We need an electric survey drone for crews who map crops with a hyperspectral line-scan imager. They work from field edges with no runway, so it has to take off and land vertically, then cover ground on a wing for two hours. Plan on 60 a year. Payload is 2.5 kg, counting the imager, whatever steadies it, and the recorder. The imager is 60 x 72 x 100 mm and 1 kg, with a C-mount lens 38 mm across and 34 mm long. It looks straight down, 29 degrees wide, and must stay level while the aircraft rolls or pitches 15 degrees. It has to run on 44.4 V, like the rest of our fleet.

Another team makes the outer wing panels (1.6 kg the pair), so you do everything between them. They meet you at a 300 mm chord with a flat underside. Measured from the leading edge and up from the underside, they bring a 25 mm joiner tube at 120/20 that goes 200 mm in, a 10 mm one at 222/13 and a 6 mm dowel at 62/17. In a gust each panel lifts up to 200 N, half a metre outboard of the joint. All-up mass with panels has to stay under 25 kg. With the panels off and any propellers turned out of the way, it must fit a van space 2.2 m long, 1.3 m wide and 0.9 m high.

Fields are dusty, stubbly and up to 40 °C in full sun. Keep 150 mm clear under the belly. It should take a 1 m/s touch-down unharmed, and a harder one should only damage something the crew can change. Batteries get swapped in the field without tools. And a person beside it, or the pilot by radio, must be able to cut every motor even if the autopilot has hung.

## Design

**What hover and two hours ask for**

I budget 18.4 kg for my part and 20.0 kg with the outer panels, or 196 N. Four 660 mm rotors sweep 1.37 m². Ideal hover power is 196 N x 7.6 m/s = 1.5 kW, so about 2.3 kW at a figure of merit of 0.65. Power rises as diameter falls, and 500 mm rotors would need 3.0 kW.

Each motor then gives 576 W at 57 turns a second, which is 1.6 N m against 1.8 rated. At 77 turns a second thrust grows from 49 to 49 x (77/57)² = 89 N and torque to 2.9 N m, against a peak of 3. I take 90 N per rotor as the structural load.

Two 22.2 V, 36 Ah packs in series hold 1.6 kWh. With 85% usable and three minutes of hover at 60 A, about 1.2 kWh remains, so cruise must average 610 W or less.

**Separate drives for lifting and cruising**

Tilting the lift rotors would save a motor, but it puts a moving joint under each 90 N load and cruises on propellers sized for hover. A tail-sitter stands its wing up in the wind at landing. I fix four lift rotors on two booms and put a 483 mm pusher behind the pod. The pusher is sized for 70 N; if lift is ten times drag, cruise needs 20 N.

The booms stand 1,100 mm apart. Each rotor disc clears the widest part of the pod by 107 mm in plan, and the discs lie ahead of and behind the wing. The same booms carry the tail.

**Booms that must not ring with the rotors**

Strength is easy. The longest overhang runs from the last wing bolt to the tail. There 75 N on a tail panel x 807 mm is 61 N m, or about 38 MPa in a 50 x 1 mm aluminium tube with the bolt's hole in it, against a yield of 276. Stiffness decides. Each boom holds two motor controllers in side windows, where their heat sinks meet the air, and those windows take about half the tube's sideways stiffness. A turned doubler, 200 mm long, is bonded inside to restore it.

I estimate the lowest sideways frequency at 79 Hz, above the 57 Hz of hover but barely above the 77 Hz peak. A 40 mm tube of the same wall has half the stiffness and would land near 56 Hz, on hover speed.

**A centre wing for someone else's panels**

A 200 N gust load half a metre beyond the joint gives 201 N m at the pod's bolts. A 28 x 1.4 mm tube has a section modulus of 741 mm³, so the main spar alone sees 272 MPa. That is the yield point of 6061-T6, so this spar is 7075-T6, at about 480 MPa. Its 25.2 mm bore is the panel joiner's socket. A 12 mm rear spar takes the 10 mm joiner.

The skins are 1 mm ABS, which is limp, so foam formers support them every 35 mm. Printed nylon blocks hold the spars at the pod and the booms. Aluminium sleeves carry the bolt clamping force through the nylon, which would creep under it.

**A pod laid out around its hatch**

The packs are 127 mm wide. Side by side they would need 254 mm, more than the whole 226 mm pod, so they lie end to end, reaching back under the wing. The imager sits in the nose, with the recorder and autopilot between. One long hatch opens over the nose and the packs' front end, and the packs slide forward to come out through it. Two toggle latches, a thumb screw and a pull strap release both packs by hand.

Plywood frames, slotted and bonded, locate the decks, the battery tray and the legs. Two tubes through the rear three frames hang the pod from the wing's four M6 bolts. The compass sits at the nose tip, away from the heavy wires.

**Keeping the scan line level**

Two direct-drive motors turn a roll yoke and a pitch cradle, 20 degrees each way. If 1.5 kg sits 5 mm off an axis, it needs 0.07 N m against 0.25 rated. Gears would add backlash to the image. The frames are folded aluminium on four rubber mounts. Unpowered, the yoke falls onto stop lugs at 25 degrees, before the lens can strike. The belly opening is 126 x 104 mm clear.

**A tail that fits under the van roof**

Upright fins with a tailplane mean three panels and more corners. An inverted V closes the booms into a frame with two. At 45 degrees its ridge would stand above 900 mm; at 37 degrees the top is at 780 mm.

I allow 75 N on each panel. Even as one force at mid-length, with the boom and the ridge as supports, that is 75 N x 689 mm / 4 = 13 N m in the 12 x 1 mm spar, or 147 MPa. If a quarter of it acts on the control surface, 18 mm behind the hinge, the moment is 0.34 N m. The servo is rated at 0.5 and stalls at 1, through equal 14 mm arms.

**Legs that bend first**

Each leg starts with a 16 x 2.5 mm 7075 stub, held by one screw in a milled block. It yields at about 150 N m, or 830 N at the skid with a 180 mm lever, after some 13 mm of travel. Four legs absorb about 22 J; 20 kg at 1 m/s brings 10 J. A bent stub is unscrewed and replaced.

**Making sixty sets a year**

Injection tools for skins this large would hardly be used at 60 a year. Hand-laid laminate would be lighter and stiffer, but every skin needs lay-up and cure. I form the pod and wing skins from ABS sheet over plugs, which asks for open shapes without undercuts, split at their widest line. Small fairings, tail panels and boom ends are sintered PA12, which allows sockets and hollow cells but needs holes to let the powder out. Frames are laser-cut flat, tubes sawn and drilled, seats and leg blocks milled. Motors, controllers, servos, sensors, latches and packs are bought.

**Power, wiring and the stop**

Peak draw is 4 x 43 + 52 = 224 A, through 250 A plugs and 300 A fuses. One power board splits it to five controllers, each behind a 60 A fuse. A stop button, or the radio's own output, opens transistors in the common return of all five without asking the autopilot. Leads run inside the wing and booms, and connectors mate as those parts are bolted together.

**Assembly and service**

The frames go into the lower shell as one chassis, then the upper shell closes it. The power board and front leg screws are reached through a covered belly opening. Pusher, wing, booms and tail bolt on in that order. The gimbal, avionics and packs go in through the hatch, and propellers last.

**Check against the brief**

- Payload 2.5 kg: not shown at the 20 kg budget, where the front lift motors hover at an estimated 1.7 N m against 1.8 rated; at the higher mass given below, they would hover above their rating, so it is missed until larger ones are fitted, and hover is then to be tested.
- Two hours: not shown; it rests on 610 W average in cruise. The power has to be worked out from the outer panels' span and drag, which their makers must give, and then tested.
- Under 25 kg: to be weighed. ABS and metal tube may bring it to about 22.6 kg. Hover torque would then average 1.8 N m, right at the rating, with the front pair above it at 1.9, and peak thrust would be 1.6 times weight. The lift motors must be a size rated clear of 2.1 N m in 40 °C air, the front pair's torque at the 25 kg limit, since they and stiffer booms add weight.
- 44.4 V: met, by two 22.2 V packs in series.
- Van space: met, at 1,945 x 1,180 x 780 mm in 2,200 x 1,300 x 900, with the lift propellers turned fore and aft.
- Belly clearance: met, at about 182 mm against 150. The pusher's tips pass 76 mm above the ground, so tall stubble can reach them. The autopilot must therefore be set to keep the pusher stopped during take-off and landing, which the lift rotors manage alone.
- Touch-down at 1 m/s: the stubs meet it by calculation on all four legs; the frames behind them are to be drop-tested. A landing on one skid or one corner may bend a stub, so it is missed there: two stubs take 11 J, and 22.6 kg brings 11.3. Stubs that absorb more must be worked out, with the frames behind them. That a harder landing damages nothing but stubs is to be tested too.
- Level through 15 degrees: met, with 20. At 15 the 29-degree view passes the belly about 50 mm from the middle of the opening, which reaches 52 mm fore and aft and 63 to the sides.
- Panel fit: met, at a 300 mm chord with a flat underside. The joiner tubes' 25.2 and 10.4 mm sockets lie at 120/20 and 222/13 and are open for the full 200 mm. The dowel's 6.4 mm hole at 62/17 runs right through the 40 mm end block.
- Panel load: met in the spar, at 272 MPa against 480; the bonded blocks are to be tested.
- Tool-free battery change: met; latches, thumb screw, strap and plugs all work by hand.
- Motor cut-off: provided by radio, to be tested; missed for a person beside the aircraft. The button is under the wing, between the propellers, so with rotors turning the radio is the safer way. The button must move to the tail ridge, where a hand from behind stays clear of every propeller. Its holder has to be worked out, as the ridge is 22 mm thick and split at mid-height. So has its longer lead, as the servo takes all three pins of the plug in the tail joint.
- Dust: missed. The imager's opening has no window, and the pusher's cooling air can reach the pod through openings in the rear frame. The hatch is sealed. The belly needs a window that passes the imager's whole band, and the rear frame must be closed round its leads. Cooling for the pod and the pusher's controller then has to be worked out.
- 40 °C sun: missed by the lift motors, whose front pair at 22.6 kg would hover at 1.9 N m against 1.8 rated. The rest is to be tested; white paint and close formers are there for it.
- Sixty a year: the processes suit it; not costed.

Two more weak spots remain. The booms' 79 Hz is close to peak rotor speed and must be measured. They need a thicker tube or a longer doubler, worked out with the heavier motors, to stand well clear of 77 Hz and also of twice the hover speed, the rate at which two blades pass over the boom. The mass centre is estimated at 85 mm behind the leading edge, 35 mm ahead of the rotors' midpoint, so the front pair carries 53%.

The model below doesn't have these changes yet. Please hold its release until the stop button, lift motors, booms, leg stubs and the dust closures with their cooling are settled.

design.py (build123d, millimetres) builds the pieces and their assembly, and ends with product, the parts list, where each made piece names the folder of its shop programs. Its other words: bodies: what moves as one, the first standing still; joins: how the copies of a body hold; joints: a tree, each at 0 in the pose drawn; stops: copies that meet at the end of a range; loops: pins that close a linkage; cables: drawn only; order: each copy with the way it comes from, and how far; show: about six seconds of the product at work; yearly: how many are made in a year; spec: the ratings, loads, sizes and flows of such a product; drives: what moves each axis; tools: tool points with their payload; balances: it walks, flies, swims or balances. Part 1 of 4:

FILE: design.py
"""Twin-boom VTOL survey drone as it stands on its skids, outer wing panels off.

x: to the aircraft's left. y: aft from the wing's leading edge. z: up from the ground.
"""
import math
from functools import cache

from build123d import *


SIDES = (1, -1)  # left, right
BOND, SEAM = 0.15, 0.09  # glue line; each formed skin's share of the one in a butt seam
PLY, THICK_PLY, SHEET = 4, 6, 2
CLEAR = {2: 2.4, 3: 3.4, 4: 4.5, 5: 5.5, 6: 6.6}

NOSE_Y, POD_END, CHINE_Z, SKIN = -667, 300, 300, 1.5
POD_ROWS = [  # y, half width, crown above the chine, keel below it, fullness of the arch
    (-650, 32, 37, 19, 0), (-600, 65, 79, 41, 0), (-520, 94, 119, 66, 0), (-420, 109, 144, 90, 0), (-300, 113, 150, 107, 0),
    (-160, 110, 137, 115, 0.05), (0, 105, 122, 116, 0.35), (150, 101, 107, 113, 0.8), (300, 97, 91, 106, 1), (450, 93, 75, 96, 1)]
ARCH = [(1, 0), (0.93, 0.13), (0.86, 0.38), (0.72, 0.69), (0.42, 0.93), (0, 1)]
FULL_ARCH = [(1, 0), (0.96, 0.14), (0.93, 0.42), (0.85, 0.77), (0.52, 0.96), (0, 1)]
BILGE = [(1, 0), (0.96, 0.2), (0.87, 0.53), (0.69, 0.82), (0.38, 0.96), (0, 1)]
SILL_Z, SEAL_T, SEAL_FREE_T, SEAL_W, SILL_W, RIM_T = 350, 4.5, 6.8, 10, 13, 6
HATCH_END, HATCH_CORNER_X, HATCH_FLARE, HATCH_CORNER_R = -112, 88, 20, 18
RIM_END = HATCH_END - 40
SEAT_Z = 388  # the wing's flat underside
WING_LIP = [(0, 29), (22, 25), (42, 14), (56, 4), (70, -1), (100, -1)]  # plan of the skin's edge over the wing's nose
LATCH_YS, LATCH_Z, KEEPER_Z, LATCH_PITCH, KEEPER_PITCH = (-456, -212), 333, 364, 12, 8
HINGE_Y, HINGE_L, KNUCKLE_L, KNUCKLE_R, LEAF_W, LEAF_T, HATCH_SWING = -305, 110, 25, 4, 22, 2.5, 85  # open, the hatch clears the front right rotor's disc
PIN_D, PIN_L = 3, 50
ANTENNA_Y, ANTENNA_Z, ANTENNA_D, ANTENNA_RING_D, ANTENNA_BOSS_D, ANTENNA_BOSS_L = -59, 433, 60, 78, 24, 14
APERTURE, APERTURE_RIM = (132, 110, 15), 3  # clears the imager's view, 14.5 degrees each way, with both axes at full swing
BELLY_HOLE, BELLY_LAP, BELLY_TOP, BELLY_SCREW_Z, BELLY_SCREW_PITCH = (136, 130, 8), 7, 222, 212, 110  # under the power board
SKIN_NUT_D, SKIN_NUT_L, POD_SCREW_Y, POD_SCREW_Z = 5, 5, -21, 408
SWITCH_Y, SWITCH_Z, BEZEL_D, BEZEL_HOLE, BEZEL_DEPTH, BEZEL_T = 40, 350, 31, 25, 4, 2  # on the right side
PITOT_Y, PITOT_Z, PITOT_OUT, PITOT_L = -290, 268, 45, 90  # on the right side
COWL_ROWS = [(325, 97, 397, 198, 0.05), (355, 96, 399, 206, 0.15), (385, 91, 396, 220, 0.35), (408, 81, 390, 237, 0.6),
             (427, 67, 378, 256, 0.85), (439, 53, 366, 269, 1), (447, 40, 357, 280, 1)]  # y, half width, top, bottom, roundness
COWL_SCREW_Y, COWL_SCREW_ZS, COWL_INLET_Y, COWL_INLET = 292, (335, 272), 338, (40, 36)

# Frames, decks and what they carry
NOSE_FRAME_Y, HATCH_FRAME_Y, LEG_FRAME_Y, MID_FRAME_Y, FIREWALL_Y = -349, HATCH_END + SEAL_T, -35, 112, 259
LONGERON_Y, LONGERON_X, LAP_X, RISER_X, RISER_Y = -530, 74, 83, 83, 165
TRAY_Z, TRAY_T, TRAY_W, TRAY_Y = 262, 3, 130, -190
PACK_L, PACK_H, PACK_PLAY, BUFFER_T, PACK_STRIP, TOP_STRIP_X = 200, 63, 1.5, 10, (20, 190, 2), 32
PACK_W, PACK_FRONT = TRAY_W - 2 * PACK_PLAY, FIREWALL_Y - BUFFER_T - 2 * PACK_L
STOP_SCREW_Y, STRAP, STRAP_LAP = PACK_FRONT - 22, (20, 1), 90
DECK_Z, DECK_W, POWER_DECK_Z, POWER_DECK_W, TAB_W, TAB_X = 214, 124, 258, 134, 20, 30
WAY_Z, WAY_X, WAY_W, WAY_H = 243, 64, 30, 20  # cable ways under the battery
SOCKET_X, SOCKET_Z, SOCKET_PITCH, SOCKET, SOCKET_POLES = 46, 350, 56, (44, 22, 20), 22
BEARER_Z, BEARER_D, PILLAR_D, PILLAR_THREAD, PILLAR_DRILL = 362, 12, 16, 16, 24
FRAME_NUT_D, FRAME_WINDOW_Z, FRAME_WINDOW = 12, 352, (96, 32, 12)
RECORDER_Y, RECORDER, RECORDER_HOLES, FLANGE_T = -294, (92, 96, 36), (104, 72), 2
AUTOPILOT_Y, AUTOPILOT, PAD_T = -215, (86, 46, 22), 4
RADIO_Z, RADIO, RADIO_PITCH = 384, (76, 40, 16), 88
COMPASS_Y, COMPASS, SHELF_END = -588, (28, 28, 10), -570
T_NUT_D, T_NUT_HOLE = 4, 4.3
BOARD_Y, BOARD, BOARD_POST = 41, (130, 124, 2), 6  # it hangs face down, so that its own x runs to the aircraft's right
BOARD_HOLES = [(0, -58), *[(side * x, y) for x, y in ((60, -58), (60, 20), (33, 57)) for side in SIDES]]
BOARD_PLUGS = {"front left": (-44, 40), "rear left": (-22, 40), "pusher": (0, 40), "rear right": (22, 40), "front right": (44, 40),
               "gimbal": (-47, -57), "recorder": (-28, -57), "radio": (-14, -57), "autopilot": (26, -57), "stop": (47, -57)}
TERMINALS, TERMINAL_HOLE, TERMINAL_BASE, LUG_T, LUG_L, LUG_D = ((-33, 19), (-9, 5)), 6.5, 4, 2, 24, 10  # plus, minus
XT60, XT60_WALL, XT60_PITCH, XT60_HOLE = (15.6, 8.2, 16), 0.8, 7.2, 4.5  # the motors' sockets
MOTOR_PLUG_H, SMALL_PLUG_H = 28, 7  # above the board; the motors' plugs with the hoods over their solder cups
INSERT_D, INSERT_FLANGE_D, INSERT_FLANGE_T, INSERT_DOWN = 10, 20, 2, 7

SKID_X, SKID_Z, SKID_D, SKID_YS, FERRULE_L = 214, 14, 20, (-250, 385), 30
LEG_SPLAY, LEG_D, STUB_WALL, TUBE_WALL, BLOCK_T = 43, 16, 2.5, 1, 20
LEG_YS = (LEG_FRAME_Y - BLOCK_T / 2, FIREWALL_Y + THICK_PLY + BLOCK_T / 2)
LEG_L = SKID_X / math.sin(math.radians(LEG_SPLAY))
LEG_APEX_Z = SKID_Z + LEG_L * math.cos(math.radians(LEG_SPLAY))
SOCKET_FROM, STUB_SCREW_AT, SOCKET_TO, BLOCK_BOLT = 13, 23, 50, (33, -10)  # along the leg from the apex; the bolt's x and height from the apex
STUB_PLAY, STUB_SCREW_HOLE, REAM_STOCK, LEAD_IN = 0.08, 4.2, 0.5, 0.4
COUPLER_AT, COUPLER_L, COUPLER_D, COUPLER_WEB, COUPLER_PIN, SHIN_L = 200, 60, 23, 2, 12, 100

WING_HALF, CHORD, WING_SKIN, NOSE_H, TRAIL_T, FLAT_FROM = 570, 300, 1, 9, 2.4, 50
WING_SECTION = [(CHORD, TRAIL_T), (250, 18), (200, 30), (150, 38), (90, 41), (40, 33), (15, 23), (4, 16), (0, NOSE_H), (4, 4), (15, 1.5), (FLAT_FROM, 0)]
INCIDENCE = math.degrees(math.atan((NOSE_H - TRAIL_T / 2) / CHORD))
MAIN_SPAR, REAR_SPAR = (120, 20, 28, 1.4), (222, 13, 12, 0.8)  # y, height, diameter, wall; the outer panels' 25 and 10 joiners slide in with 0.2 and 0.4 of play
DOWEL_HOLE, WING_WAY, LOCK_X = (62, 17, 6.4), (165, 18, 34, 22), 480  # the panels' dowel is 6
ROOT_BLOCK_W, END_BLOCK_W = 22, 40
FORMER_T, FORMER_COUNT, NOSE_STRIP_W = 5, 12, 16
WING_BOLT_X, WING_BOLTS = 63, ((78, 32, 45), (200, 22, 35))  # y, height of the head's seat, length
BOOM_BOLTS = ((18, 17, 30), (90, 37, 50), (268, 7, 20))
HEAD_HOLE_D = 11
DOCK, DOCK_X, DOCK_PLUG_H, DOCK_SOCKET_H, DOCK_NOSE = (44, 16), 34, 16, 22, 6  # connectors that mate as the wing and the booms are bolted on
SLEEVES, SLEEVE_FLANGE_T, SLEEVE_PLAY = {6: (10, 14), 5: (8, 12)}, 1.5, 0.5  # body and flange for each bolt

BOOM_X, BOOM_Z, BOOM_D, BOOM_YS, BOOM_NOSE, BOOM_END = 550, 360, 50, (-480, 770), -512, 1215
ESC_Y, ESC_WINDOW, ESC_PITCH, ESC_BAND_Y, VENT_Y, VENT_ANGLE, VENT_D = -8, (76, 20), 90, -25, -226, 18, 4
ESC_L, ESC_INNER_X, ESC_EAR_T = 70, 4, 1.5
DOUBLER_YS, DOUBLER_BORE = (-140, 60), 45  # round the windows: the boom then rings at 79 Hz sideways and 91 upright, and the rotors hover at 57
LINER_T, PYLON_W, PYLON_YS = 2, 40, (6, 294)
BOOM_WAY = (DOCK[1] + 2 * LINER_T, DOCK[0] + 2 * LINER_T)
CORD_X, CORD_W, CORD_NIP, CORD_YS = 16, 4, 0.8, (36, 264)
RIVNUT = {3: (5, 9, 7.5), 4: (6, 11, 9), 5: (7, 12, 10)}  # body, length, flange
ROTOR_YS, MOTOR_Z, MOTOR_D, MOTOR_H, MOTOR_PCD = (-400, 640), 390, 80, 34, 36
SEAT_W, SEAT_EAR_W, SEAT_PITCH, SEAT_FLOOR, LEAD_Y, LEAD_D, GROMMET_L = 40, 18, 104, 3.5, 28, 12, 8
ROTOR_D, HUB_D, HUB_T, PROP_PCD, PILOT_D, CLAMP_D, CLAMP_T = 660, 38, 12, 23, 6, 32, 3
BLADE = [(10, 24, 8, 0), (30, 31, 8, 8), (60, 48, 7, 20), (100, 62, 6, 19), (140, 61, 5, 15), (185, 54, 4, 12), (230, 45, 3, 10),
         (270, 37, 2.5, 8), (300, 31, 2, 7), (320, 25, 1.6, 7), (330, 14, 1.2, 7)]  # radius, chord, thickness, angle
ROTOR_ANGLES = (-3, -2, 7, -6)  # front left, front right, rear left, rear right
CONE_SPIGOT, CONE_WALL, CONE_RADII = 60, 1.8, ((900, 22), (1050, 19), (1195, 15))
CONE_BOLT_YS, CONE_BOLT_HOLE, CONE_HEAD_Z, CONE_NUT_Z = (997, 1025), 4.2, 18, -15
TAIL_TUBE_D, TAIL_TUBE_YS, TAIL_SCREW_Y, TAIL_INSERT_Z = 22, (710, 1045), 745, 23.6
TAIL_TUBE_HOLES = [(y, CONE_BOLT_HOLE) for y in CONE_BOLT_YS]

# Pusher
THRUST_Z, PUSHER_D, PUSHER_MOTOR_D, PUSHER_MOTOR_L, PUSHER_PCD, PUSHER_ANGLE = 318, 483, 63, 68, 32, -7
MOUNT_L, MOUNT_T, MOUNT_RADII, MOUNT_BEND = 126, 1.2, (33, 51), 3  # on the firewall it rings above 125 Hz, and the pusher's top speed is 108
MOUNT_FLANGE_D, MOUNT_PCD, MOUNT_VENT_D, MOUNT_VENT_Z, MOTOR_PLATE_D, MOTOR_PLATE_T, SHAFT_HOLE = 136, 121, 24, 71, 58, 4, 14
CRUISE_ESC, CRUISE_ESC_PITCH = (84, 36, 22), 70

TAIL_Y, TAIL_CHORD, TAIL_THICK, TAIL_SLOPE, TAIL_SKIN = 1030, 180, 16, 37, 1
TAIL_L = BOOM_X / math.cos(math.radians(TAIL_SLOPE))
APEX_Z = BOOM_Z + TAIL_L * math.sin(math.radians(TAIL_SLOPE))
PANEL_S, FLAP_S, FLAP_C, FLAP_GAP = (45, 640), (83, 602), 126, 0.6
TAIL_SPAR_C, TAIL_SPAR_D, TAIL_SPAR_S = 45, 12, (16, 666)
TAIL_BAYS, TAIL_RIB, NOSE_VENT_C, TAIL_VENT_D = 5, 3, 24, 8  # ribs, and the holes that let the powder out
SERVO_S, SERVO_C, SERVO, SERVO_OFFSET, ARM_S, ARM_L = 68, 80, (35, 30, 10), 7.5, 106, 14
HORN_T, FLAP_SWING, SERVO_PLAY, COVER_NIP, SERVO_WAY_D = 3, 28, 0.2, 0.3, 10  # the way passes the servo's plug
FLAP_HINGE_S, FLAP_HINGES, SHANK_D, SHANK_L, HINGE_NOTCH, HINGE_BOSS = (93, 592), 4, 3.2, 18, 12, 16
LINK_L, BALL_W, ROD_L = 18, 6, 24
COVER_S, COVER_C, COVER_SCREWS = (54, 132), (54, 102), ((61, 62), (61, 94), (126, 62), (126, 94))
APEX_R, APEX_DROP, APEX_LAP, APEX_SCREW_YS, APEX_SEAT = 11, 5, 8, (1086, 1176), 6

# Gimbal, about the crossing of its axes
GIMBAL_Y, GIMBAL_Z, GIMBAL_SWING = -460, 315, 20
IMAGER, IMAGER_FLOOR, IMAGER_HOLES, LENS_D, LENS_L = (60, 72, 100), -38, (44, 40), 38, 34
CRADLE_X, CRADLE_W, CRADLE_END_R, YOKE_W, YOKE_Y, YOKE_HOLE, IDLER_X = 36, 56, 16, 40, 54, 8, -46
TORQUER_D, TORQUER_L, ROTOR_PCD, STATOR_PCD = 46, 22, 20, 26
HOUSING_D, HOUSING_T, HOUSING_PCD, IDLER_BEARING, IDLER_LIP_D = 34, 7, 25, (5, 16, 5), 13
DAMPER_X, DAMPER_YS, DAMPER_D, DAMPER_H, BASE_ARM_W, BASE_BAR_Y = 64, (-35, 95), 14, 16, 16, (86, 106)
BASE_T, GIMBAL_DECK_Z, GIMBAL_DECK_Y, GIMBAL_WELL = 4, 262, -76, (112, 150, 15)
BASE_TOP = GIMBAL_DECK_Z + DAMPER_H + BASE_T - GIMBAL_Z
STABILISER, STABILISER_PITCH, SHIM_T = (36, 40, 12), 46, 1
ROLL_STOP, ROLL_LUG_WS, ROLL_LUG_LAP, ROLL_LUG_R = 25, (20, 7), 5, 2  # the yoke's stop lugs: angle, widths at root and tip, reach past the base's edge

BELOW, ABOVE = (Align.CENTER, Align.CENTER, Align.MAX), (Align.CENTER, Align.CENTER, Align.MIN)


# ---------------------------------------------------------------- helpers

def facing(at, way):
    """A place whose z axis points that way."""
    return Plane(at, z_dir=way).location


def holes(places, d, depth, point=False):
    """Drills down from each place in the open builder; point leaves the drill's cone."""
    with Locations(*places):
        Cylinder(d / 2, depth, align=BELOW, mode=Mode.SUBTRACT)
        if point:
            with Locations(Pos(0, 0, -depth) * Rot(180, 0, 0)):
                Cone(d / 2, 0, 0.3 * d, align=ABOVE, mode=Mode.SUBTRACT)


def countersinks(places, d):
    """Breaks the mouth of a hole of diameter d at each place in the open builder."""
    with Locations(*places):
        Cone(d / 2 - LEAD_IN, d / 2 + LEAD_IN, 2 * LEAD_IN, align=BELOW, mode=Mode.SUBTRACT)


def circle_of(pcd, count=4, start=45):
    return [(pcd / 2 * math.cos(a := math.radians(start + k * 360 / count)), pcd / 2 * math.sin(a)) for k in range(count)]


def corners(w, h):
    return [(i * w / 2, j * h / 2) for i in SIDES for j in SIDES]


def mirrored(points):
    """A half outline from the left, continued on the right."""
    return points + [(-x, y) for x, y in points[::-1] if x]


def tapped(d, pitch, points, z0, z1):
    return [{"male": False, "d": d, "pitch": pitch, "from": [x, y, z0], "to": [x, y, z1]} for x, y in points]


def turned(outline, axis=Axis.Z):
    """A solid of revolution from (radius, height) corners."""
    with BuildPart() as part:
        with BuildSketch(Plane.XZ if axis == Axis.Z else Plane.XY):
            Polygon(*outline, align=None)
        revolve(axis=axis)
    return part.part


def tube(d, wall, start, end, cross_holes=(), socket=False):
    """A sawn tube along z, with (height, diameter) holes right through along y; a socket has a lead-in at each end."""
    with BuildPart() as part:
        with BuildSketch(Plane.XY.offset(start)):
            Circle(d / 2)
            Circle(d / 2 - wall, mode=Mode.SUBTRACT)
        extrude(amount=end - start)
        for z, hole in cross_holes:
            holes([facing((0, d, z), (0, 1, 0))], hole, 2 * d)
        if socket:
            countersinks([Pos(0, 0, end), facing((0, 0, start), (0, 0, -1))], d - 2 * wall)
    return part.part


def plate(sketch, thickness):
    with BuildPart() as part:
        extrude(sketch, amount=thickness, dir=(0, 0, 1))
    return part.part


# ---------------------------------------------------------------- the pod's lines

@cache
def pod_curves():
    rows = [(NOSE_Y, 0, 0, 0, 0), *POD_ROWS]
    steps = [math.sqrt(row[0] - NOSE_Y) for row in rows]
    return [Edge.make_spline(points, parameters=steps).geom_adaptor() for points in ([r[1:4] for r in rows], [(r[4], s, 0) for r, s in zip(rows, steps)])]


def arch(y, side):
    """Six points of the skin from the chine to the crown (side 1) or the keel (-1)."""
    sizes, fullness = (curve.Value(math.sqrt(y - NOSE_Y)) for curve in pod_curves())
    (half, crown, keel), f = sizes.Coord(), fullness.X()
    shape = [(a + (c - a) * f, (b + (d - b) * f) * crown) for (a, b), (c, d) in zip(ARCH, FULL_ARCH)] if side > 0 else [(u, -v * keel) for u, v in BILGE]
    return [Vector(u * half, y, CHINE_Z + z) for u, z in shape]


def across(points):
    points = points + [Vector(-p.X, p.Y, p.Z) for p in points[-2::-1]]
    return Edge.make_spline(points, parameters=list(range(len(points))))


@cache
def skin_line(y, side, inset=0):
    """The section at y, inset square to the skin. An inset line runs a little past the chine."""
    points = arch(y, side)
    if inset:
        curve, ahead, moved = across(points).geom_adaptor(), arch(y + 0.05, side), []
        for k, p in enumerate(points):
            along = Vector(curve.DN(k, 1)).normalized()
            out = Vector(along.Z, 0, -along.X) * side
            depth = inset * math.hypot(1, (ahead[k] - p).dot(out) / 0.05)
            moved.append(p - out * depth if k > 1 else p - Vector(depth / max(out.X, 0.77 * (k == 0)), 0, 0) - along * (0.3 * (k == 0) / abs(along.Z)))
        points = moved
    return across(points)


def skin_at(y, z, inset=0):
    """The point of the left skin at y and z; the crown or keel if z lies beyond it."""
    side = 1 if z >= CHINE_Z else -1
    curve, low, high = skin_line(y, side, inset).geom_adaptor(), 0, 5
    for _ in range(30):
        mid = (low + high) / 2
        low, high = (mid, high) if (curve.Value(mid).Z() - z) * side < 0 else (low, mid)
    return Vector(curve.Value(low))


def on_skin(y, z, side=1, lift=0):
    """A place on the skin: z points out of it, y up along it."""
    p, aft, up = (Vector(side * q.X, q.Y, q.Z) for q in (skin_at(y, z), skin_at(y + 1, z), skin_at(y, z + 1)))
    along = (aft - p).normalized() * side
    return Plane(p, x_dir=along, z_dir=along.cross(up - p)).offset(lift).location


def closed(edge):
    return Wire([edge, Edge.make_line(edge @ 1, edge @ 0)])


@cache
def pod_half(side, inset=0):
    """The solid above or below the chine; with an inset, the room in it, open at the chine and the rear."""
    first, last = math.sqrt(0.9 + inset), math.sqrt(POD_END + inset - NOSE_Y)
    return Solid.make_loft([closed(skin_line(NOSE_Y + (first + (last - first) * (k / 33) ** 1.35) ** 2, side, inset)) for k in range(34)])


def waterline(ys, z, inset):
    return [(skin_at(y, z, inset).X, y) for y in ys]


def spaced(start, end, count):
    return [start + (end - start) * k / (count - 1) for k in range(count)]


def hatch_plan(gap=0):
    """The hatch's rear edge and corners from above, moved aft by gap."""
    end, reach = HATCH_END + gap, 45
    with BuildSketch() as plan:
        Polygon(*mirrored([(HATCH_CORNER_X + reach, NOSE_Y - 10), (HATCH_CORNER_X + reach, end - reach / math.tan(math.radians(HATCH_FLARE))), (HATCH_CORNER_X, end)]), align=None)
        fillet(plan.vertices().group_by(Axis.Y)[-1], HATCH_CORNER_R)
    return plan.sketch


def hatch_bay(floor, gap):
    return Solid.extrude(hatch_plan(gap).face().moved(Location((0, 0, floor))), (0, 0, 150))


def wing_plan():
    """What the upper shell gives up to the wing, from above."""
    lip = mirrored(WING_LIP[::-1])
    with BuildSketch() as plan:
        with BuildLine():
            Spline(*lip)
            Polyline(lip[-1], (lip[-1][0], POD_END + 30), (lip[0][0], POD_END + 30), lip[0])
        make_face()
    return plan.sketch


# Places on the skin
LATCHES = [on_skin(y, LATCH_Z, lift=0.3) for y in LATCH_YS]
KEEPERS = [on_skin(y, KEEPER_Z, lift=0.2) for y in LATCH_YS]
LATCH_SCREWS = [place * Pos(0, j * LATCH_PITCH / 2, 1) for place in LATCHES for j in SIDES]
KEEPER_SCREWS = [place * Pos(i * KEEPER_PITCH / 2, 2, 1) for place in KEEPERS for i in SIDES]
COWL_SCREWS = [on_skin(COWL_SCREW_Y, z, side, 0.1) for z in COWL_SCREW_ZS for side in SIDES]
BEZEL, PITOT = on_skin(SWITCH_Y, SWITCH_Z, -1, 0.2), on_skin(PITOT_Y, PITOT_Z, -1, 0.2)
BELLY_NUTS = [on_skin(BOARD_Y + j * BELLY_SCREW_PITCH / 2, BELLY_SCREW_Z, side) for side in SIDES for j in SIDES]
POD_NUTS = [on_skin(POD_SCREW_Y, POD_SCREW_Z, side) for side in SIDES]  # mounting points ahead of the wing, blanked by screws
LEGS = [Pos(0, y, LEG_APEX_Z) * Rot(0, side * (180 - LEG_SPLAY), 0) for side in SIDES for y in LEG_YS]  # z runs down the leg
HINGE_X, HINGE_Z = -round(skin_at(HINGE_Y, SILL_Z).X + 6), SILL_Z + 3


def skin_holes(piece):
    """(place, diameter, depth) of the holes that are drilled in a jig."""
    def at(places, d):
        return [(place * Pos(0, 0, 2), d, 8) for place in places]
    return {"upper": at(LATCH_SCREWS, CLEAR[2]) + at(COWL_SCREWS[:2], 3.2) + at(POD_NUTS, SKIN_NUT_D + 0.2)
            + [(Pos(0, ANTENNA_Y, ANTENNA_Z), ANTENNA_BOSS_D + 1, 14), (BEZEL, BEZEL_HOLE, 14)],
            "lower": at(COWL_SCREWS[2:], 3.2) + at(BELLY_NUTS, SKIN_NUT_D + 0.2) + [(leg * Pos(0, 0, 90), LEG_D + 1, 45) for leg in LEGS] + [(PITOT, BEZEL_HOLE, 14)],
            "hatch": at(KEEPER_SCREWS, CLEAR[2])}[piece]


# ---------------------------------------------------------------- pod skins

def make_upper_shell():
    with BuildPart() as part:
        add(pod_half(1))
        add(pod_half(1, SKIN), mode=Mode.SUBTRACT)
        split(bisect_by=Plane.XY.offset(CHINE_Z + SEAM), keep=Keep.TOP)
        add(hatch_bay(SILL_Z, SEAL_T), mode=Mode.SUBTRACT)
        with BuildSketch(Plane.XY.offset(SEAT_Z)):
            add(wing_plan())
        extrude(amount=60, mode=Mode.SUBTRACT)
        for place, d, depth in skin_holes("upper"):
            holes([place], d, depth)
    return part.part


BELLY_OPENINGS = {"aperture": (GIMBAL_Y, APERTURE), "service opening": (BOARD_Y, BELLY_HOLE)}


def make_lower_shell():
    with BuildPart() as part:
        add(pod_half(-1))
        add(pod_half(-1, SKIN), mode=Mode.SUBTRACT)
        split(bisect_by=Plane.XY.offset(CHINE_Z - SEAM), keep=Keep.BOTTOM)
        with BuildSketch(Plane.XY.offset(CHINE_Z - 40)):
            for y, size in BELLY_OPENINGS.values():
                with Locations((0, y)):
                    RectangleRounded(*size)
        extrude(amount=-90, mode=Mode.SUBTRACT)
        for place, d, depth in skin_holes("lower"):
            holes([place], d, depth)
    return part.part


def make_belly_cover():
    """Laps the service opening, through which the power board, its plugs and the front legs' screws are reached"""
    length = BELLY_HOLE[1] + 2 * BELLY_LAP
    outer, inner = (Solid.make_loft([closed(skin_line(y, -1, -lift)) for y in spaced(BOARD_Y - length, BOARD_Y + length, 7)]) for lift in (BOND + SKIN, BOND))
    with BuildPart() as part:
        with BuildSketch(Plane.YZ):
            with Locations((BOARD_Y, BELLY_TOP)):
                RectangleRounded(length, 80, 10, align=(Align.CENTER, Align.MAX))
        extrude(amount=120, both=True)
        add(outer, mode=Mode.INTERSECT)
        add(inner, mode=Mode.SUBTRACT)
        holes([place * Pos(0, 0, 4) for place in BELLY_NUTS], CLEAR[3], 6)
    return part.part


def make_hatch():
    with BuildPart() as part:
        add(pod_half(1))
        add(hatch_bay(SILL_Z + SEAL_T, 0), mode=Mode.INTERSECT)
        add(pod_half(1, SKIN), mode=Mode.SUBTRACT)
        for place, d, depth in skin_holes("hatch"):
            holes([place], d, depth)
    return part.part


def make_hatch_rim():
    """Stiffens the hatch's edge and gives the seal a flat face"""
    with BuildPart() as part:
        add(block((-150, 150), (NOSE_Y, RIM_END), (SILL_Z + SEAL_T, SILL_Z + SEAL_T + RIM_T)))
        add(pod_half(1, SKIN + BOND), mode=Mode.INTERSECT)
        add(pod_half(1, SEAL_W), mode=Mode.SUBTRACT)
    return part.part


def make_hatch_seal():
    """Sponge rubber strip along the sill and over the hatch frame, at its free height: the latches draw the rim into it, and at the rear it wipes the hatch's edge."""
    with BuildPart() as lip:
        add(hatch_bay(SILL_Z, 0))
        split(bisect_by=Plane.XY.offset(SILL_Z + SEAL_FREE_T), keep=Keep.BOTTOM)
        add(pod_half(1, SKIN), mode=Mode.INTERSECT)
    with BuildPart() as part:
        add(hatch_bay(SILL_Z, SEAL_T))
        add(hatch_bay(SILL_Z + SEAL_T, 0), mode=Mode.SUBTRACT)
        add(pod_half(1), mode=Mode.INTERSECT)
        add(lip.part)
        add(pod_half(1, SEAL_W), mode=Mode.SUBTRACT)
    return part.part


def cowl_section(y, half, top, bottom, roundness, inset):
    """Above and below a chine that rises to the thrust line and fades."""
    mid, edges = CHINE_Z + (THRUST_Z - CHINE_Z) * roundness, []
    for shape, height in ((FULL_ARCH, top - inset - mid), (BILGE, bottom + inset - mid)):
        ring = [(math.cos(a), math.sin(a)) for a in map(math.radians, (0, 9, 26, 48, 70, 90))]
        edges.append(across([Vector((u + (p - u) * roundness) * (half - inset), y, mid + (v + (q - v) * roundness) * height) for (u, v), (p, q) in zip(shape, ring)]))
    return Wire(edges)


def make_cowl():
    _, half, crown, keel, _ = next(row for row in POD_ROWS if row[0] == POD_END)
    rows = [(POD_END + 0.4, half, CHINE_Z + crown, CHINE_Z - keel, 0), *COWL_ROWS]
    with BuildPart() as part:
        add(Solid.make_loft([cowl_section(*row, 0) for row in rows]))
        room = [(rows[0][0] - 0.2, *rows[0][1:]), *rows[1:-1], (rows[-1][0] + 0.2, *rows[-1][1:])]
        add(Solid.make_loft([cowl_section(*row, SKIN + 0.3 + 1.2 * row[4]) for row in room]), mode=Mode.SUBTRACT)
        with BuildSketch(Plane.XY.offset(SEAT_Z - 6)):  # cooling air inlet
            with Locations((0, COWL_INLET_Y)):
                RectangleRounded(*COWL_INLET, 12)
        extrude(amount=30, mode=Mode.SUBTRACT)
        for place, side in zip(COWL_SCREWS, SIDES * 2):  # tongues that reach into the pod
            with Locations(place * Pos(side * 8, 0, -SKIN - 0.7)):
                Box(28, 12, 7, align=BELOW)
            with Locations(place * Pos(side * 16, 0, -1.2)):
                Box(12, 12, 2, align=BELOW)
            with Locations(place * Pos(0, 0, -SKIN - 0.45)):
                Cylinder(3, 1, align=BELOW)
        holes(COWL_SCREWS, 2.3, 12)
    return part.part


def make_aperture_ring():
    with BuildPart() as part:
        with BuildSketch(Plane.XY.offset(CHINE_Z - 110)):
            with Locations((0, GIMBAL_Y)):
                for inset, mode in ((BOND, Mode.ADD), (APERTURE_RIM, Mode.SUBTRACT)):
                    RectangleRounded(APERTURE[0] - 2 * inset, APERTURE[1] - 2 * inset, APERTURE[2] - inset, mode=mode)
        extrude(amount=70)
        add(pod_half(-1).moved(Location((0, 0, -1))), mode=Mode.INTERSECT)
        add(pod_half(-1).moved(Location((0, 0, 6))), mode=Mode.SUBTRACT)
    return part.part


def make_antenna_ring():
    with BuildPart() as part:
        with Locations((0, ANTENNA_Y, ANTENNA_Z)):
            Cylinder(ANTENNA_RING_D / 2, 25, align=BELOW)
        fillet(part.edges().sort_by(Axis.Z)[-1], 5)
        add(pod_half(1).moved(Location((0, 0, BOND))), mode=Mode.SUBTRACT)
        with Locations((0, ANTENNA_Y, ANTENNA_Z)):
            Cylinder(ANTENNA_BOSS_D / 2, ANTENNA_BOSS_L, align=BELOW)
        holes([(0, ANTENNA_Y, ANTENNA_Z)], 12.5, ANTENNA_BOSS_L)
    return part.part


def make_switch_bezel():
    """Gives the stop button, or the airspeed probe, flat seats in the curved skin."""
    boss, rim = BEZEL_HOLE / 2 - BOND, BEZEL_D / 2
    return turned([(6.2, -BEZEL_DEPTH), (boss, -BEZEL_DEPTH), (boss, 0), (rim, 0), (rim, 1), (rim - 3, BEZEL_T), (6.2, BEZEL_T)])


def leaf_faces(z0, z1):
    """Three points each of a leaf's bonded and outer face, on the right skin."""
    return [[(-skin_at(HINGE_Y, z).X - gap, z) for z in spaced(z0, z1, 3)] for gap in (BOND, BOND + LEAF_T)]


POD_LEAF, HATCH_LEAF = leaf_faces(HINGE_Z - 5, HINGE_Z - 5 - LEAF_W), leaf_faces(HINGE_Z + 3, HINGE_Z + 3 + LEAF_W)


def hinge_leaf(faces, knuckles, bore):
    """knuckles: (middle, length) along y."""
    inner, outer = faces
    with BuildPart() as part:
        with BuildSketch(Plane.XZ.offset(-HINGE_Y)):
            with BuildLine():
                ThreePointArc(*inner)
                ThreePointArc(*outer)
                Line(inner[0], outer[0])
                Line(inner[-1], outer[-1])
            make_face()
        extrude(amount=HINGE_L / 2, both=True)
        for middle, length in knuckles:
            with BuildSketch(Plane.XZ.offset(-HINGE_Y - middle)):
                with Locations((HINGE_X, HINGE_Z)):
                    Circle(KNUCKLE_R)
                Polygon((HINGE_X, HINGE_Z), inner[0], outer[1], align=None)
            extrude(amount=length / 2, both=True)
        holes([facing((HINGE_X, HINGE_Y + HINGE_L / 2, HINGE_Z), (0, 1, 0))], bore, HINGE_L)
    return part.part


def make_pod_leaf():
    pin = Vector(HINGE_X, HINGE_Z)
    stop = (Vector(*HATCH_LEAF[1][1]) - pin).normalized().rotate(Axis.Z, HATCH_SWING)  # where the other leaf's gusset comes to rest
    with BuildPart() as part:
        add(hinge_leaf(POD_LEAF, [(side * (HINGE_L - KNUCKLE_L) / 2, KNUCKLE_L) for side in SIDES], PIN_D + 2 * BOND))
        with BuildSketch(Plane.XZ.offset(-HINGE_Y)):
            Polygon(pin, pin + stop * 12, POD_LEAF[1][2], Vector(*POD_LEAF[1][0]) + Vector(1, -1), align=None)
            with Locations(pin + Vector(0, KNUCKLE_R)):
                SlotCenterToCenter(2 * KNUCKLE_R, 2 * KNUCKLE_R + 1, rotation=90, mode=Mode.SUBTRACT)
        extrude(amount=KNUCKLE_L / 2, both=True)
    return part.part


def make_hatch_leaf():
    return hinge_leaf(HATCH_LEAF, [(0, HINGE_L - 2 * KNUCKLE_L - 0.6)], PIN_D + 0.4)


# ---------------------------------------------------------------- frames and decks (sketched as x, z or x, y)

def frame_blank(y, thickness, top=None):
    """The pod's inside at the narrower face of a frame, with the half-lap slots for the longerons."""
    edges = []
    for side in SIDES:
        faces = [[Vector(skin_line(v, side, SKIN + BOND).geom_adaptor().Value(u)) for u in spaced(0.1, 5, 12)] for v in (y, y + thickness)]
        near = [min(pair, key=lambda p: math.hypot(p.X, p.Z - CHINE_Z)) for pair in zip(*faces)]
        edges.append(mirrored([(round(p.X, 3), p.Z) for p in near]))
    with BuildSketch() as blank:
        with BuildLine():
            for points in edges:
                Spline(*points)
            Line(edges[0][0], edges[1][0])
            Line(edges[0][-1], edges[1][-1])
        make_face()
        with Locations(*[(side * (LAP_X + 25), CHINE_Z) for side in SIDES]):
            Rectangle(50, PLY + BOND, mode=Mode.SUBTRACT)
        if top:
            with Locations((0, top + 100)):
                Rectangle(300, 200, mode=Mode.SUBTRACT)
    return blank.sketch


def frame_cuts(tunnel=True, deck_z=None):
    """Cable ways, the battery tunnel, and slots for the tabs of a deck whose top is at deck_z."""
    with BuildSketch() as cuts:
        with Locations(*[(side * WAY_X, WAY_Z) for side in SIDES]):
            RectangleRounded(WAY_W, WAY_H, 6)
        if tunnel:
            with Locations((0, TRAY_Z - TRAY_T)):
                Rectangle(TRAY_W + BOND, TRAY_T + PACK_H + PACK_PLAY, align=(Align.CENTER, Align.MIN))
            with Locations((0, TRAY_Z + PACK_H + 6)):  # the rear pack's leads and strap slide out through this notch
                RectangleRounded(STRAP[0] + 4, 24, 6)
        if deck_z:
            with Locations(*[(side * TAB_X, deck_z - PLY - BOND / 2) for side in SIDES]):
                Rectangle(TAB_W + BOND, PLY + BOND if deck_z == DECK_Z else 2 * PLY, align=(Align.CENTER, Align.MIN))
    return cuts.sketch


def bores(points, d):
    """Glued seats in the open sketch."""
    with Locations(*points):
        Circle((d + BOND) / 2, mode=Mode.SUBTRACT)


def window(at, size):
    with Locations(at):
        RectangleRounded(*size, mode=Mode.SUBTRACT)


BLOCK_BOLTS = [(side * BLOCK_BOLT[0], LEG_APEX_Z + BLOCK_BOLT[1]) for side in SIDES]
STUB_SCREWS = [(side * STUB_SCREW_AT * math.sin(a := math.radians(LEG_SPLAY)), -STUB_SCREW_AT * math.cos(a)) for side in SIDES]  # from the legs' apex
BEARERS = [(side * WING_BOLT_X, BEARER_Z) for side in SIDES]
MOUNT_BOLTS = [(x, THRUST_Z + z) for x, z in circle_of(MOUNT_PCD)]
CRUISE_ESC_HOLES = [(side * CRUISE_ESC_PITCH / 2, THRUST_Z) for side in SIDES]
SOCKET_HOLES = [(side * SOCKET_X + i * SOCKET_PITCH / 2, SOCKET_Z) for side in SIDES for i in SIDES]
LOW_WINDOW = (0, WAY_Z - 3), (70, 24, 8)


def make_nose_frame():
    with BuildSketch() as outline:
        add(frame_blank(NOSE_FRAME_Y, PLY, CHINE_Z + 14))
        for deck_z in (DECK_Z, GIMBAL_DECK_Z):
            add(frame_cuts(False, deck_z), mode=Mode.SUBTRACT)
        window(*LOW_WINDOW)
        window((0, GIMBAL_DECK_Z + 50), (2 * LONGERON_X, 100, 15))
    return plate(outline.sketch, PLY)


def make_hatch_frame():
    """Also the panel for the battery sockets and the radio."""
    with BuildSketch() as outline:
        add(frame_blank(HATCH_FRAME_Y, PLY))
        add(frame_cuts(deck_z=DECK_Z), mode=Mode.SUBTRACT)
        window(*LOW_WINDOW)
        for side in SIDES:
            window((side * SOCKET_X, SOCKET_Z), (SOCKET[0] + 0.4, SOCKET[1] + 0.4, 2))
        with Locations(*SOCKET_HOLES):
            Circle(CLEAR[3] / 2, mode=Mode.SUBTRACT)
        window((0, RADIO_Z), (56, 24, 8))
        with Locations((0, RADIO_Z)), GridLocations(RADIO_PITCH, 0, 2, 1):
            Circle(T_NUT_HOLE / 2, mode=Mode.SUBTRACT)
    return plate(outline.sketch, PLY)


def make_leg_frame():
    with BuildSketch() as outline:
        add(frame_blank(LEG_FRAME_Y, THICK_PLY))
        add(frame_cuts(deck_z=POWER_DECK_Z), mode=Mode.SUBTRACT)
        window((0, FRAME_WINDOW_Z), FRAME_WINDOW)
        bores(BLOCK_BOLTS, FRAME_NUT_D)
        bores(BEARERS, BEARER_D)
        with Locations((0, LEG_APEX_Z)), Locations(*STUB_SCREWS):  # for the screws' heads
            Circle(5, mode=Mode.SUBTRACT)
        with Locations(*[(side * TAB_X, SEAT_Z - THICK_PLY / 2) for side in SIDES]):
            Rectangle(TAB_W + BOND, THICK_PLY + BOND, mode=Mode.SUBTRACT)
    return plate(outline.sketch, THICK_PLY)


def make_mid_frame():
    with BuildSketch() as outline:
        add(frame_blank(MID_FRAME_Y, PLY, SEAT_Z - THICK_PLY))
        add(frame_cuts(deck_z=POWER_DECK_Z), mode=Mode.SUBTRACT)
        window((0, FRAME_WINDOW_Z), FRAME_WINDOW)
        window((0, WAY_Z - 19), (84, 42, 8))  # for the motors' wires
        bores(BEARERS, BEARER_D)
    return plate(outline.sketch, PLY)


def make_firewall():
    with BuildSketch() as outline:
        add(frame_blank(FIREWALL_Y, THICK_PLY, SEAT_Z - THICK_PLY))
        add(frame_cuts(tunnel=False), mode=Mode.SUBTRACT)
        with Locations((0, TRAY_Z - TRAY_T)):
            Rectangle(TAB_W + BOND, THICK_PLY, align=(Align.CENTER, Align.MIN), mode=Mode.SUBTRACT)
        bores(BLOCK_BOLTS + MOUNT_BOLTS, FRAME_NUT_D)
        bores(BEARERS, BEARER_D)
        with Locations(*CRUISE_ESC_HOLES):
            Circle(CLEAR[3] / 2, mode=Mode.SUBTRACT)
        with Locations((0, FRAME_WINDOW_Z)):  # cooling air for the controller in the motor mount
            Circle(13, mode=Mode.SUBTRACT)
    return plate(outline.sketch, THICK_PLY)


def make_longeron():
    """Laps both shells at the chine and guides the battery."""
    ys = spaced(LONGERON_Y, FIREWALL_Y + THICK_PLY + 10, 16)
    edge = [min(pair) for pair in zip(*(waterline(ys, CHINE_Z + side * PLY / 2, SKIN + BOND) for side in SIDES))]
    with BuildSketch() as outline:
        with BuildLine():
            Spline(*edge)
            Polyline(edge[-1], (LONGERON_X, ys[-1]), (LONGERON_X, FIREWALL_Y + 1), (TRAY_W / 2, FIREWALL_Y + 1), (TRAY_W / 2, TRAY_Y + 30),
                     (LONGERON_X, TRAY_Y), (LONGERON_X, ys[0]), edge[0])
        make_face()
        for y, t in ((NOSE_FRAME_Y, PLY), (HATCH_FRAME_Y, PLY), (LEG_FRAME_Y, THICK_PLY), (MID_FRAME_Y, PLY), (FIREWALL_Y, THICK_PLY)):
            with Locations((LAP_X, y + t / 2)):
                Rectangle(30, t + BOND, align=(Align.MAX, Align.CENTER), mode=Mode.SUBTRACT)
        with Locations((RISER_X, RISER_Y), (RISER_X + 4, -70), (RISER_X + 6, -200), (RISER_X + 6, -280), (RISER_X + 2, BOARD_Y + 6)):
            SlotOverall(46, 15, rotation=90, mode=Mode.SUBTRACT)
    return plate(outline.sketch, PLY)


def sill_line(inset, end=HATCH_FRAME_Y - BOND, count=14):
    """The skin's line at the sill, from end round the nose and back."""
    low, nose = NOSE_Y + 20, NOSE_Y + 100
    for _ in range(16):
        mid = (low + nose) / 2
        low, nose = (mid, nose) if (skin_line(mid, 1, inset) @ 0.5).Z < SILL_Z else (low, mid)
    return mirrored(waterline([nose + (end - nose) * (k / count) ** 2 for k in range(count, 0, -1)], SILL_Z, inset) + [(0, nose)])


def make_sill_frame():
    """Its nose is a shelf for the compass, far from the heavy wires."""
    outer, inner = sill_line(SKIN + BOND), sill_line(SKIN + SILL_W)
    with BuildSketch() as outline:
        with BuildLine():
            Spline(*outer)
            Spline(*inner)
            Line(outer[0], inner[0])
            Line(outer[-1], inner[-1])
        make_face()
        Polygon(*sill_line(SKIN + SILL_W / 2, SHELF_END, 5)[::-1], align=None)
    return plate(outline.sketch, PLY)


REAR_BAY_Y = 185
WING_NUTS = [(side * WING_BOLT_X, y) for y, _, _ in WING_BOLTS for side in SIDES]


def dock_slots(xs, grown, mode=Mode.SUBTRACT):
    """The outline of a joint's connector at each x, in the open sketch."""
    with Locations(*[(x, WING_WAY[0]) for x in xs]):
        SlotOverall(DOCK[0] + 2 * grown, DOCK[1] + 2 * grown, rotation=90, mode=mode)


def make_wing_seat():
    start, end = LEG_FRAME_Y + THICK_PLY, FIREWALL_Y + THICK_PLY
    edge = waterline(spaced(start, end, 14), SEAT_Z, SKIN + BOND)
    with BuildSketch() as outline:
        with BuildLine():
            Spline(*edge)
            Spline(*[(-x, y) for x, y in edge])
            for x, y in (edge[0], edge[-1]):
                Line((x, y), (-x, y))
        make_face()
        with Locations(*[(side * TAB_X, start) for side in SIDES]):
            Rectangle(TAB_W, 2 * THICK_PLY)
        bores(WING_NUTS, INSERT_D)
        dock_slots((DOCK_X, -DOCK_X), 0)
        window((0, BOARD_Y), (92, 124, 16))
        window((0, WING_WAY[0] - 4), (32, 66, 12))
        window((0, FIREWALL_Y - 32), (84, 46, 16))
    return plate(outline.sketch, THICK_PLY)


def make_battery_tray():
    """A slide for the packs, which rest on it over the frames."""
    with BuildSketch() as outline:
        with Locations((0, TRAY_Y)):
            Rectangle(TRAY_W, FIREWALL_Y - TRAY_Y, align=(Align.CENTER, Align.MIN))
        fillet(outline.vertices().group_by(Axis.Y)[0], 20)
        with Locations((0, FIREWALL_Y)):
            Rectangle(TAB_W, 2 * THICK_PLY)
        bores([(0, STOP_SCREW_Y)], INSERT_D)
        for y, length in ((REAR_BAY_Y, 110), (BOARD_Y, 110), ((HATCH_FRAME_Y + PLY + LEG_FRAME_Y) / 2, 44)):
            window((0, y), (90, length, 16))
    return plate(outline.sketch, TRAY_T)


def deck(width, start, end, nuts, windows, front_tab=PLY):
    with BuildSketch() as outline:
        with Locations((0, (start + end) / 2)):
            Rectangle(width, end - start)
        with Locations(*[(side * TAB_X, end + PLY) for side in SIDES]):
            Rectangle(TAB_W, end - start + PLY + front_tab, align=(Align.CENTER, Align.MAX))
        with Locations(*nuts):
            Circle(T_NUT_HOLE / 2, mode=Mode.SUBTRACT)
        for y, size in windows:
            window((0, y), (*size, 12))
    return plate(outline.sketch, PLY)


RECORDER_SCREWS = [(x, RECORDER_Y + y) for x, y in corners(*RECORDER_HOLES)]
MOTOR_SOCKETS = [BOARD_PLUGS[name] for name in ("front left", "front right", "rear left", "rear right", "pusher")]
BOARD_SCREWS = [(-x, BOARD_Y + y) for x, y in BOARD_HOLES]
DAMPERS = [(side * DAMPER_X, y) for side in SIDES for y in DAMPER_YS]


def make_avionics_deck():
    return deck(DECK_W, NOSE_FRAME_Y + PLY, HATCH_FRAME_Y, RECORDER_SCREWS, [(RECORDER_Y, (66, 66)), (TRAY_Y + 40, (84, 50))])


def make_power_deck():
    """Lies under the battery tray; the board hangs from it, its plugs toward the service opening."""
    return deck(POWER_DECK_W, LEG_FRAME_Y + THICK_PLY, MID_FRAME_Y, BOARD_SCREWS, [(BOARD_Y, (100, 98))], THICK_PLY)


def make_gimbal_deck():
    """The gimbal stands on it on its dampers, which its weight presses, and lifts out through the hatch."""
    edge = waterline(spaced(GIMBAL_Y + GIMBAL_DECK_Y, NOSE_FRAME_Y, 8), GIMBAL_DECK_Z - PLY, SKIN + BOND)
    with BuildSketch() as outline:
        with BuildLine():
            Spline(*edge)
            Spline(*[(-x, y) for x, y in edge])
            for x, y in (edge[0], edge[-1]):
                Line((x, y), (-x, y))
        make_face()
        with Locations(*[(side * TAB_X, NOSE_FRAME_Y) for side in SIDES]):
            Rectangle(TAB_W, 2 * PLY)
        window((0, GIMBAL_Y + GIMBAL_DECK_Y + 14 + GIMBAL_WELL[1] / 2), GIMBAL_WELL)
        with Locations((0, GIMBAL_Y)):
            with Locations(*DAMPERS):
                Circle(T_NUT_HOLE / 2, mode=Mode.SUBTRACT)
            with Locations(*[(side * (DAMPER_X + 11), sum(DAMPER_YS) / 2) for side in SIDES]):
                SlotOverall(100, 18, rotation=90, mode=Mode.SUBTRACT)
    return plate(outline.sketch, PLY)


def make_power_board():
    with BuildSketch() as outline:
        Rectangle(*BOARD[:2])
        with Locations(*BOARD_HOLES):
            Circle(1.6, mode=Mode.SUBTRACT)
        with Locations(*TERMINALS):
            Circle(TERMINAL_HOLE / 2, mode=Mode.SUBTRACT)
        with Locations(*MOTOR_SOCKETS), GridLocations(XT60_PITCH, 0, 2, 1):
            Circle(XT60_HOLE / 2, mode=Mode.SUBTRACT)
    return plate(outline.sketch, BOARD[2])


def make_autopilot_pad():
    with BuildSketch() as outline:
        RectangleRounded(*AUTOPILOT[:2], 5)
    return plate(outline.sketch, PAD_T)


def make_battery_buffer():
    with BuildSketch() as outline:
        RectangleRounded(44, PACK_H - 6, 5)
    return plate(outline.sketch, BUFFER_T)


def make_pack_strip():
    """Foam, stuck to a pack and squeezed by a quarter in the tunnel, so that the pack can swell but not shake; its points lead it under the frames."""
    width, length, thickness = PACK_STRIP
    with BuildSketch() as outline:
        Polygon(*mirrored([(2, -length / 2), (width / 2, 25 - length / 2), (width / 2, length / 2 - 25), (2, length / 2)]), align=None)
    return plate(outline.sketch, thickness)


def make_tray_nut():
    """M6, bonded in from below; z = 0 is the flange's bearing face."""
    r, flange, low, up = INSERT_D / 2, INSERT_FLANGE_D / 2, -INSERT_FLANGE_T - INSERT_DOWN, TRAY_T - 0.5
    return turned([(3, low), (r, low), (r, -INSERT_FLANGE_T), (flange, -INSERT_FLANGE_T), (flange, 0), (r, 0), (r, up - 0.4), (r - 0.4, up), (3, up)])


def spigot_outline(bore, small, large, length):
    """Half a section from z = 0: a spigot through thick plywood, and a body behind it."""
    return [(bore / 2, 0), (small / 2 - LEAD_IN, 0), (small / 2, LEAD_IN), (small / 2, THICK_PLY), (large / 2, THICK_PLY), (large / 2, length), (bore / 2, length)]


def make_frame_nut():
    """M5, bonded flush through a frame, so that a bolt clamps metal on metal and bears on the wood through a wide boss."""
    return turned(spigot_outline(5, FRAME_NUT_D, INSERT_FLANGE_D, THICK_PLY + INSERT_FLANGE_T))


PILLAR_EYE = SEAT_Z - BEARER_Z

def make_hard_point():
    """M6, flush with the wing seat, so that a wing sleeve lands on it; the bearer passes through its eye."""
    with BuildPart() as part:
        add(turned(spigot_outline(0, INSERT_D, PILLAR_D, PILLAR_EYE + BEARER_D / 2 + 4)))
        holes([Rot(180, 0, 0)], 6, PILLAR_THREAD)
        holes([Rot(180, 0, 0)], 5, PILLAR_DRILL, point=True)
        holes([facing((0, PILLAR_D, PILLAR_EYE), (0, 1, 0))], BEARER_D + 2 * BOND, 2 * PILLAR_D)
    return part.part


def make_bearer():
    """Passes through the leg frame, the mid frame and the firewall, and hangs the pod from the wing's bolts."""
    return tube(BEARER_D, TUBE_WALL, LEG_FRAME_Y, FIREWALL_Y + THICK_PLY)


# ---------------------------------------------------------------- bent sheet pieces

def bent_strip(path, width, plane, thickness=SHEET):
    """A strip whose outside follows the right-angled path, which turns left; its inner radius is its thickness."""
    outside = [Vector(*p) for p in path]
    ways = [(b - a).normalized() for a, b in zip(outside, outside[1:])]
    lefts = [Vector(-w.Y, w.X) * thickness for w in ways]
    inside = [outside[0] + lefts[0], *(p + a + b for p, a, b in zip(outside[1:], lefts, lefts[1:])), outside[-1] + lefts[-1]]
    with BuildPart() as part:
        with BuildSketch(plane):
            with BuildLine():
                FilletPolyline(*outside, radius=2 * thickness)
                FilletPolyline(*inside, radius=thickness)
                Line(outside[0], inside[0])
                Line(outside[-1], inside[-1])
            make_face()
        extrude(amount=width / 2, both=True)
    return part.part


STOP_W, STOP_FOOT, STOP_H = 70, 36, 34
YOKE_X, TAB_Y = CRADLE_X + TORQUER_L + SHEET, YOKE_Y + TORQUER_L  # outside of the yoke's driven arm; front face of the roll motor's tab
STOP_STRIP = [(-STOP_FOOT, 0), (0, 0), (0, STOP_H)], STOP_W, Plane.YZ
CRADLE_STRIP = [(-CRADLE_X, CRADLE_END_R + 1), (-CRADLE_X, IMAGER_FLOOR - SHEET), (CRADLE_X, IMAGER_FLOOR - SHEET), (CRADLE_X, CRADLE_END_R + 1)], CRADLE_W, Plane.XZ
YOKE_STRIP = [(YOKE_X, -YOKE_W / 2 - 1), (YOKE_X, YOKE_Y), (IDLER_X, YOKE_Y), (IDLER_X, -YOKE_W / 2 - 1)], YOKE_W, Plane.XY
BASE_STRIP = [(TAB_Y, TORQUER_D / 2 + 1), (TAB_Y, BASE_TOP - BASE_T), (BASE_BAR_Y[0] + 1, BASE_TOP - BASE_T)], TORQUER_D, Plane.YZ, BASE_T


def make_battery_stop():
    """Its upright's outside is y = 0; the slot lets it be pushed up to the pack."""
    with BuildPart() as part:
        add(bent_strip(*STOP_STRIP))
        with BuildSketch():
            with Locations((0, STOP_SCREW_Y - PACK_FRONT)):
                SlotOverall(12, CLEAR[6], rotation=90)
        extrude(amount=SHEET, mode=Mode.SUBTRACT)
    return part.part


def round_end(plane, radius, depth, shoulder=None):
    """Rounds the end of a flange about the plane's origin; the flange runs out along the plane's y, and tapers from its shoulder."""
    x, y = shoulder or (radius, 0)
    touch = Vector(radius, 0).rotate(Axis.Z, math.degrees(math.atan2(y, x) + math.acos(radius / math.hypot(x, y))))
    with BuildSketch() as waste:
        with Locations((0, y)):
            Rectangle(2 * x + 2, radius + 2 - y, align=(Align.CENTER, Align.MIN))
        Circle(radius, mode=Mode.SUBTRACT)
        if shoulder:
            Polygon(*mirrored([(x, y), (touch.X, touch.Y)]), align=None, mode=Mode.SUBTRACT)
    extrude(plane * waste.sketch, amount=depth, both=True, mode=Mode.SUBTRACT)


def make_cradle():
    with BuildPart() as part:
        add(bent_strip(*CRADLE_STRIP))
        round_end(Plane.YZ, CRADLE_END_R, CRADLE_X + 1, (CRADLE_W / 2, IMAGER_FLOOR + 10))
        holes([(0, 0, IMAGER_FLOOR)], LENS_D + 3, SHEET)
        holes([(x, y, IMAGER_FLOOR) for x, y in corners(*IMAGER_HOLES)], CLEAR[3], SHEET)
        holes([facing((CRADLE_X, y, z), (1, 0, 0)) for y, z in circle_of(ROTOR_PCD)], CLEAR[3], SHEET)
        holes([facing((-CRADLE_X, y, z), (-1, 0, 0)) for y, z in circle_of(ROTOR_PCD)], 5, SHEET)  # for the driver
        holes([facing((-CRADLE_X, 0, 0), (-1, 0, 0))], 5.4, SHEET)  # M4 clinch nut
    return part.part


def roll_yoke_outline():
    """Seen along the roll axis. At either end of the roll one of its two lugs meets an arm of the base, so that the lens never does."""
    meet = Vector(DAMPER_X - BASE_ARM_W / 2, BASE_TOP - BASE_T).rotate(Axis.Z, -ROLL_STOP)
    (root_w, tip_w), root, tip, edge = ROLL_LUG_WS, -YOKE_W / 2, meet.Y - ROLL_LUG_LAP, YOKE_X + 1
    with BuildSketch() as outline:
        Polygon(*mirrored([(meet.X - root_w, root), (meet.X - tip_w, tip), (meet.X, tip), (meet.X, root), (edge, root), (edge, -root)]), align=None)
        fillet(outline.vertices().filter_by_position(Axis.X, -YOKE_X, YOKE_X), ROLL_LUG_R)
    return outline.sketch


def make_roll_yoke():
    (path, _, plane), outline = YOKE_STRIP, roll_yoke_outline()
    with BuildPart() as part:
        add(bent_strip(path, 2 * outline.bounding_box().size.Y, plane))
        extrude(Plane.XZ * outline, amount=YOKE_Y + 1, both=True, mode=Mode.INTERSECT)
        round_end(Plane((0, 0, 0), x_dir=(0, 0, 1), z_dir=(1, 0, 0)), YOKE_W / 2, YOKE_X + 1)
        holes([facing((x, YOKE_Y, z), (0, 1, 0)) for x, z in circle_of(ROTOR_PCD)], CLEAR[3], SHEET)
        holes([facing((YOKE_X, y, z), (1, 0, 0)) for y, z in circle_of(STATOR_PCD)], CLEAR[3], SHEET)
        holes([facing((IDLER_X, y, z), (-1, 0, 0)) for y, z in circle_of(HOUSING_PCD)], CLEAR[3], SHEET)
        holes([facing((IDLER_X, 0, 0), (-1, 0, 0))], IDLER_LIP_D, SHEET)
        holes([facing((0, YOKE_Y, 0), (0, 1, 0)), facing((YOKE_X, 0, 0), (1, 0, 0))], YOKE_HOLE, SHEET)  # leads
    return part.part


def gimbal_base_plan():
    outer, inner, front = DAMPER_X + BASE_ARM_W / 2, DAMPER_X - BASE_ARM_W / 2, DAMPER_YS[0] - BASE_ARM_W / 2
    with BuildSketch() as plan:
        Polygon(*mirrored([(inner, BASE_BAR_Y[0]), (inner, front), (outer, front), (outer, BASE_BAR_Y[1])]), align=None)
        fillet(plan.vertices(), 6)
        with Locations(*DAMPERS):
            Circle(CLEAR[3] / 2, mode=Mode.SUBTRACT)
    return plan.sketch


def make_gimbal_base():
    with BuildPart() as part:
        add(bent_strip(*BASE_STRIP))
        round_end(Plane.XZ.offset(-TAB_Y), TORQUER_D / 2, BASE_T + 1)
        holes([facing((x, TAB_Y + BASE_T, z), (0, 1, 0)) for x, z in circle_of(STATOR_PCD)], CLEAR[3], BASE_T)
        holes([facing((0, TAB_Y + BASE_T, 0), (0, 1, 0))], 8, BASE_T)
        with BuildSketch(Plane.XY.offset(BASE_TOP - BASE_T)):
            add(gimbal_base_plan())
        extrude(amount=BASE_T)
    return part.part


def make_idler_housing():
    _, seat, width = IDLER_BEARING
    r, lip = HOUSING_D / 2, IDLER_LIP_D / 2
    with BuildPart() as part:
        add(turned([(seat / 2 + 0.4, 0), (r, 0), (r, HOUSING_T), (lip, HOUSING_T), (lip, width), (seat / 2, width), (seat / 2, 0.4)]))
        holes([(x, y, HOUSING_T) for x, y in circle_of(HOUSING_PCD)], 3, HOUSING_T)
    return part.part


# ---------------------------------------------------------------- landing gear

def leg_block_outline():
    """x, and height above the point where the legs' axes meet."""
    s, c, half = math.sin(math.radians(LEG_SPLAY)), math.cos(math.radians(LEG_SPLAY)), 11
    inner, outer = ((SOCKET_TO * s + k * half * c, -SOCKET_TO * c + k * half * s) for k in (-1, 1))
    with BuildSketch() as outline:
        Polygon(*mirrored([(0, -half / s), inner, outer, (outer[0], 0)])[:-1], (-inner[0], inner[1]), align=None)
        fillet([v for v in outline.vertices() if abs(v.X) < 1 or v.Y > -1], 7)
    return outline.sketch


SOCKET_DEPTH = SOCKET_TO - SOCKET_FROM
LEG_SOCKETS = [Rot(0, 0, side * LEG_SPLAY) * Pos(0, -SOCKET_TO, BLOCK_T / 2) * Rot(90, 0, 0) for side in SIDES]


def make_leg_block():
    with BuildPart() as part:
        extrude(leg_block_outline(), amount=BLOCK_T, dir=(0, 0, 1))
        holes([(side * BLOCK_BOLT[0], BLOCK_BOLT[1], BLOCK_T) for side in SIDES], CLEAR[5], BLOCK_T)
        holes([(x, y, BLOCK_T) for x, y in STUB_SCREWS], STUB_SCREW_HOLE, BLOCK_T)
        holes(LEG_SOCKETS, LEG_D - REAM_STOCK, SOCKET_DEPTH, point=True)
        holes(LEG_SOCKETS, LEG_D, SOCKET_DEPTH)
        countersinks(LEG_SOCKETS, LEG_D)
    return part.part
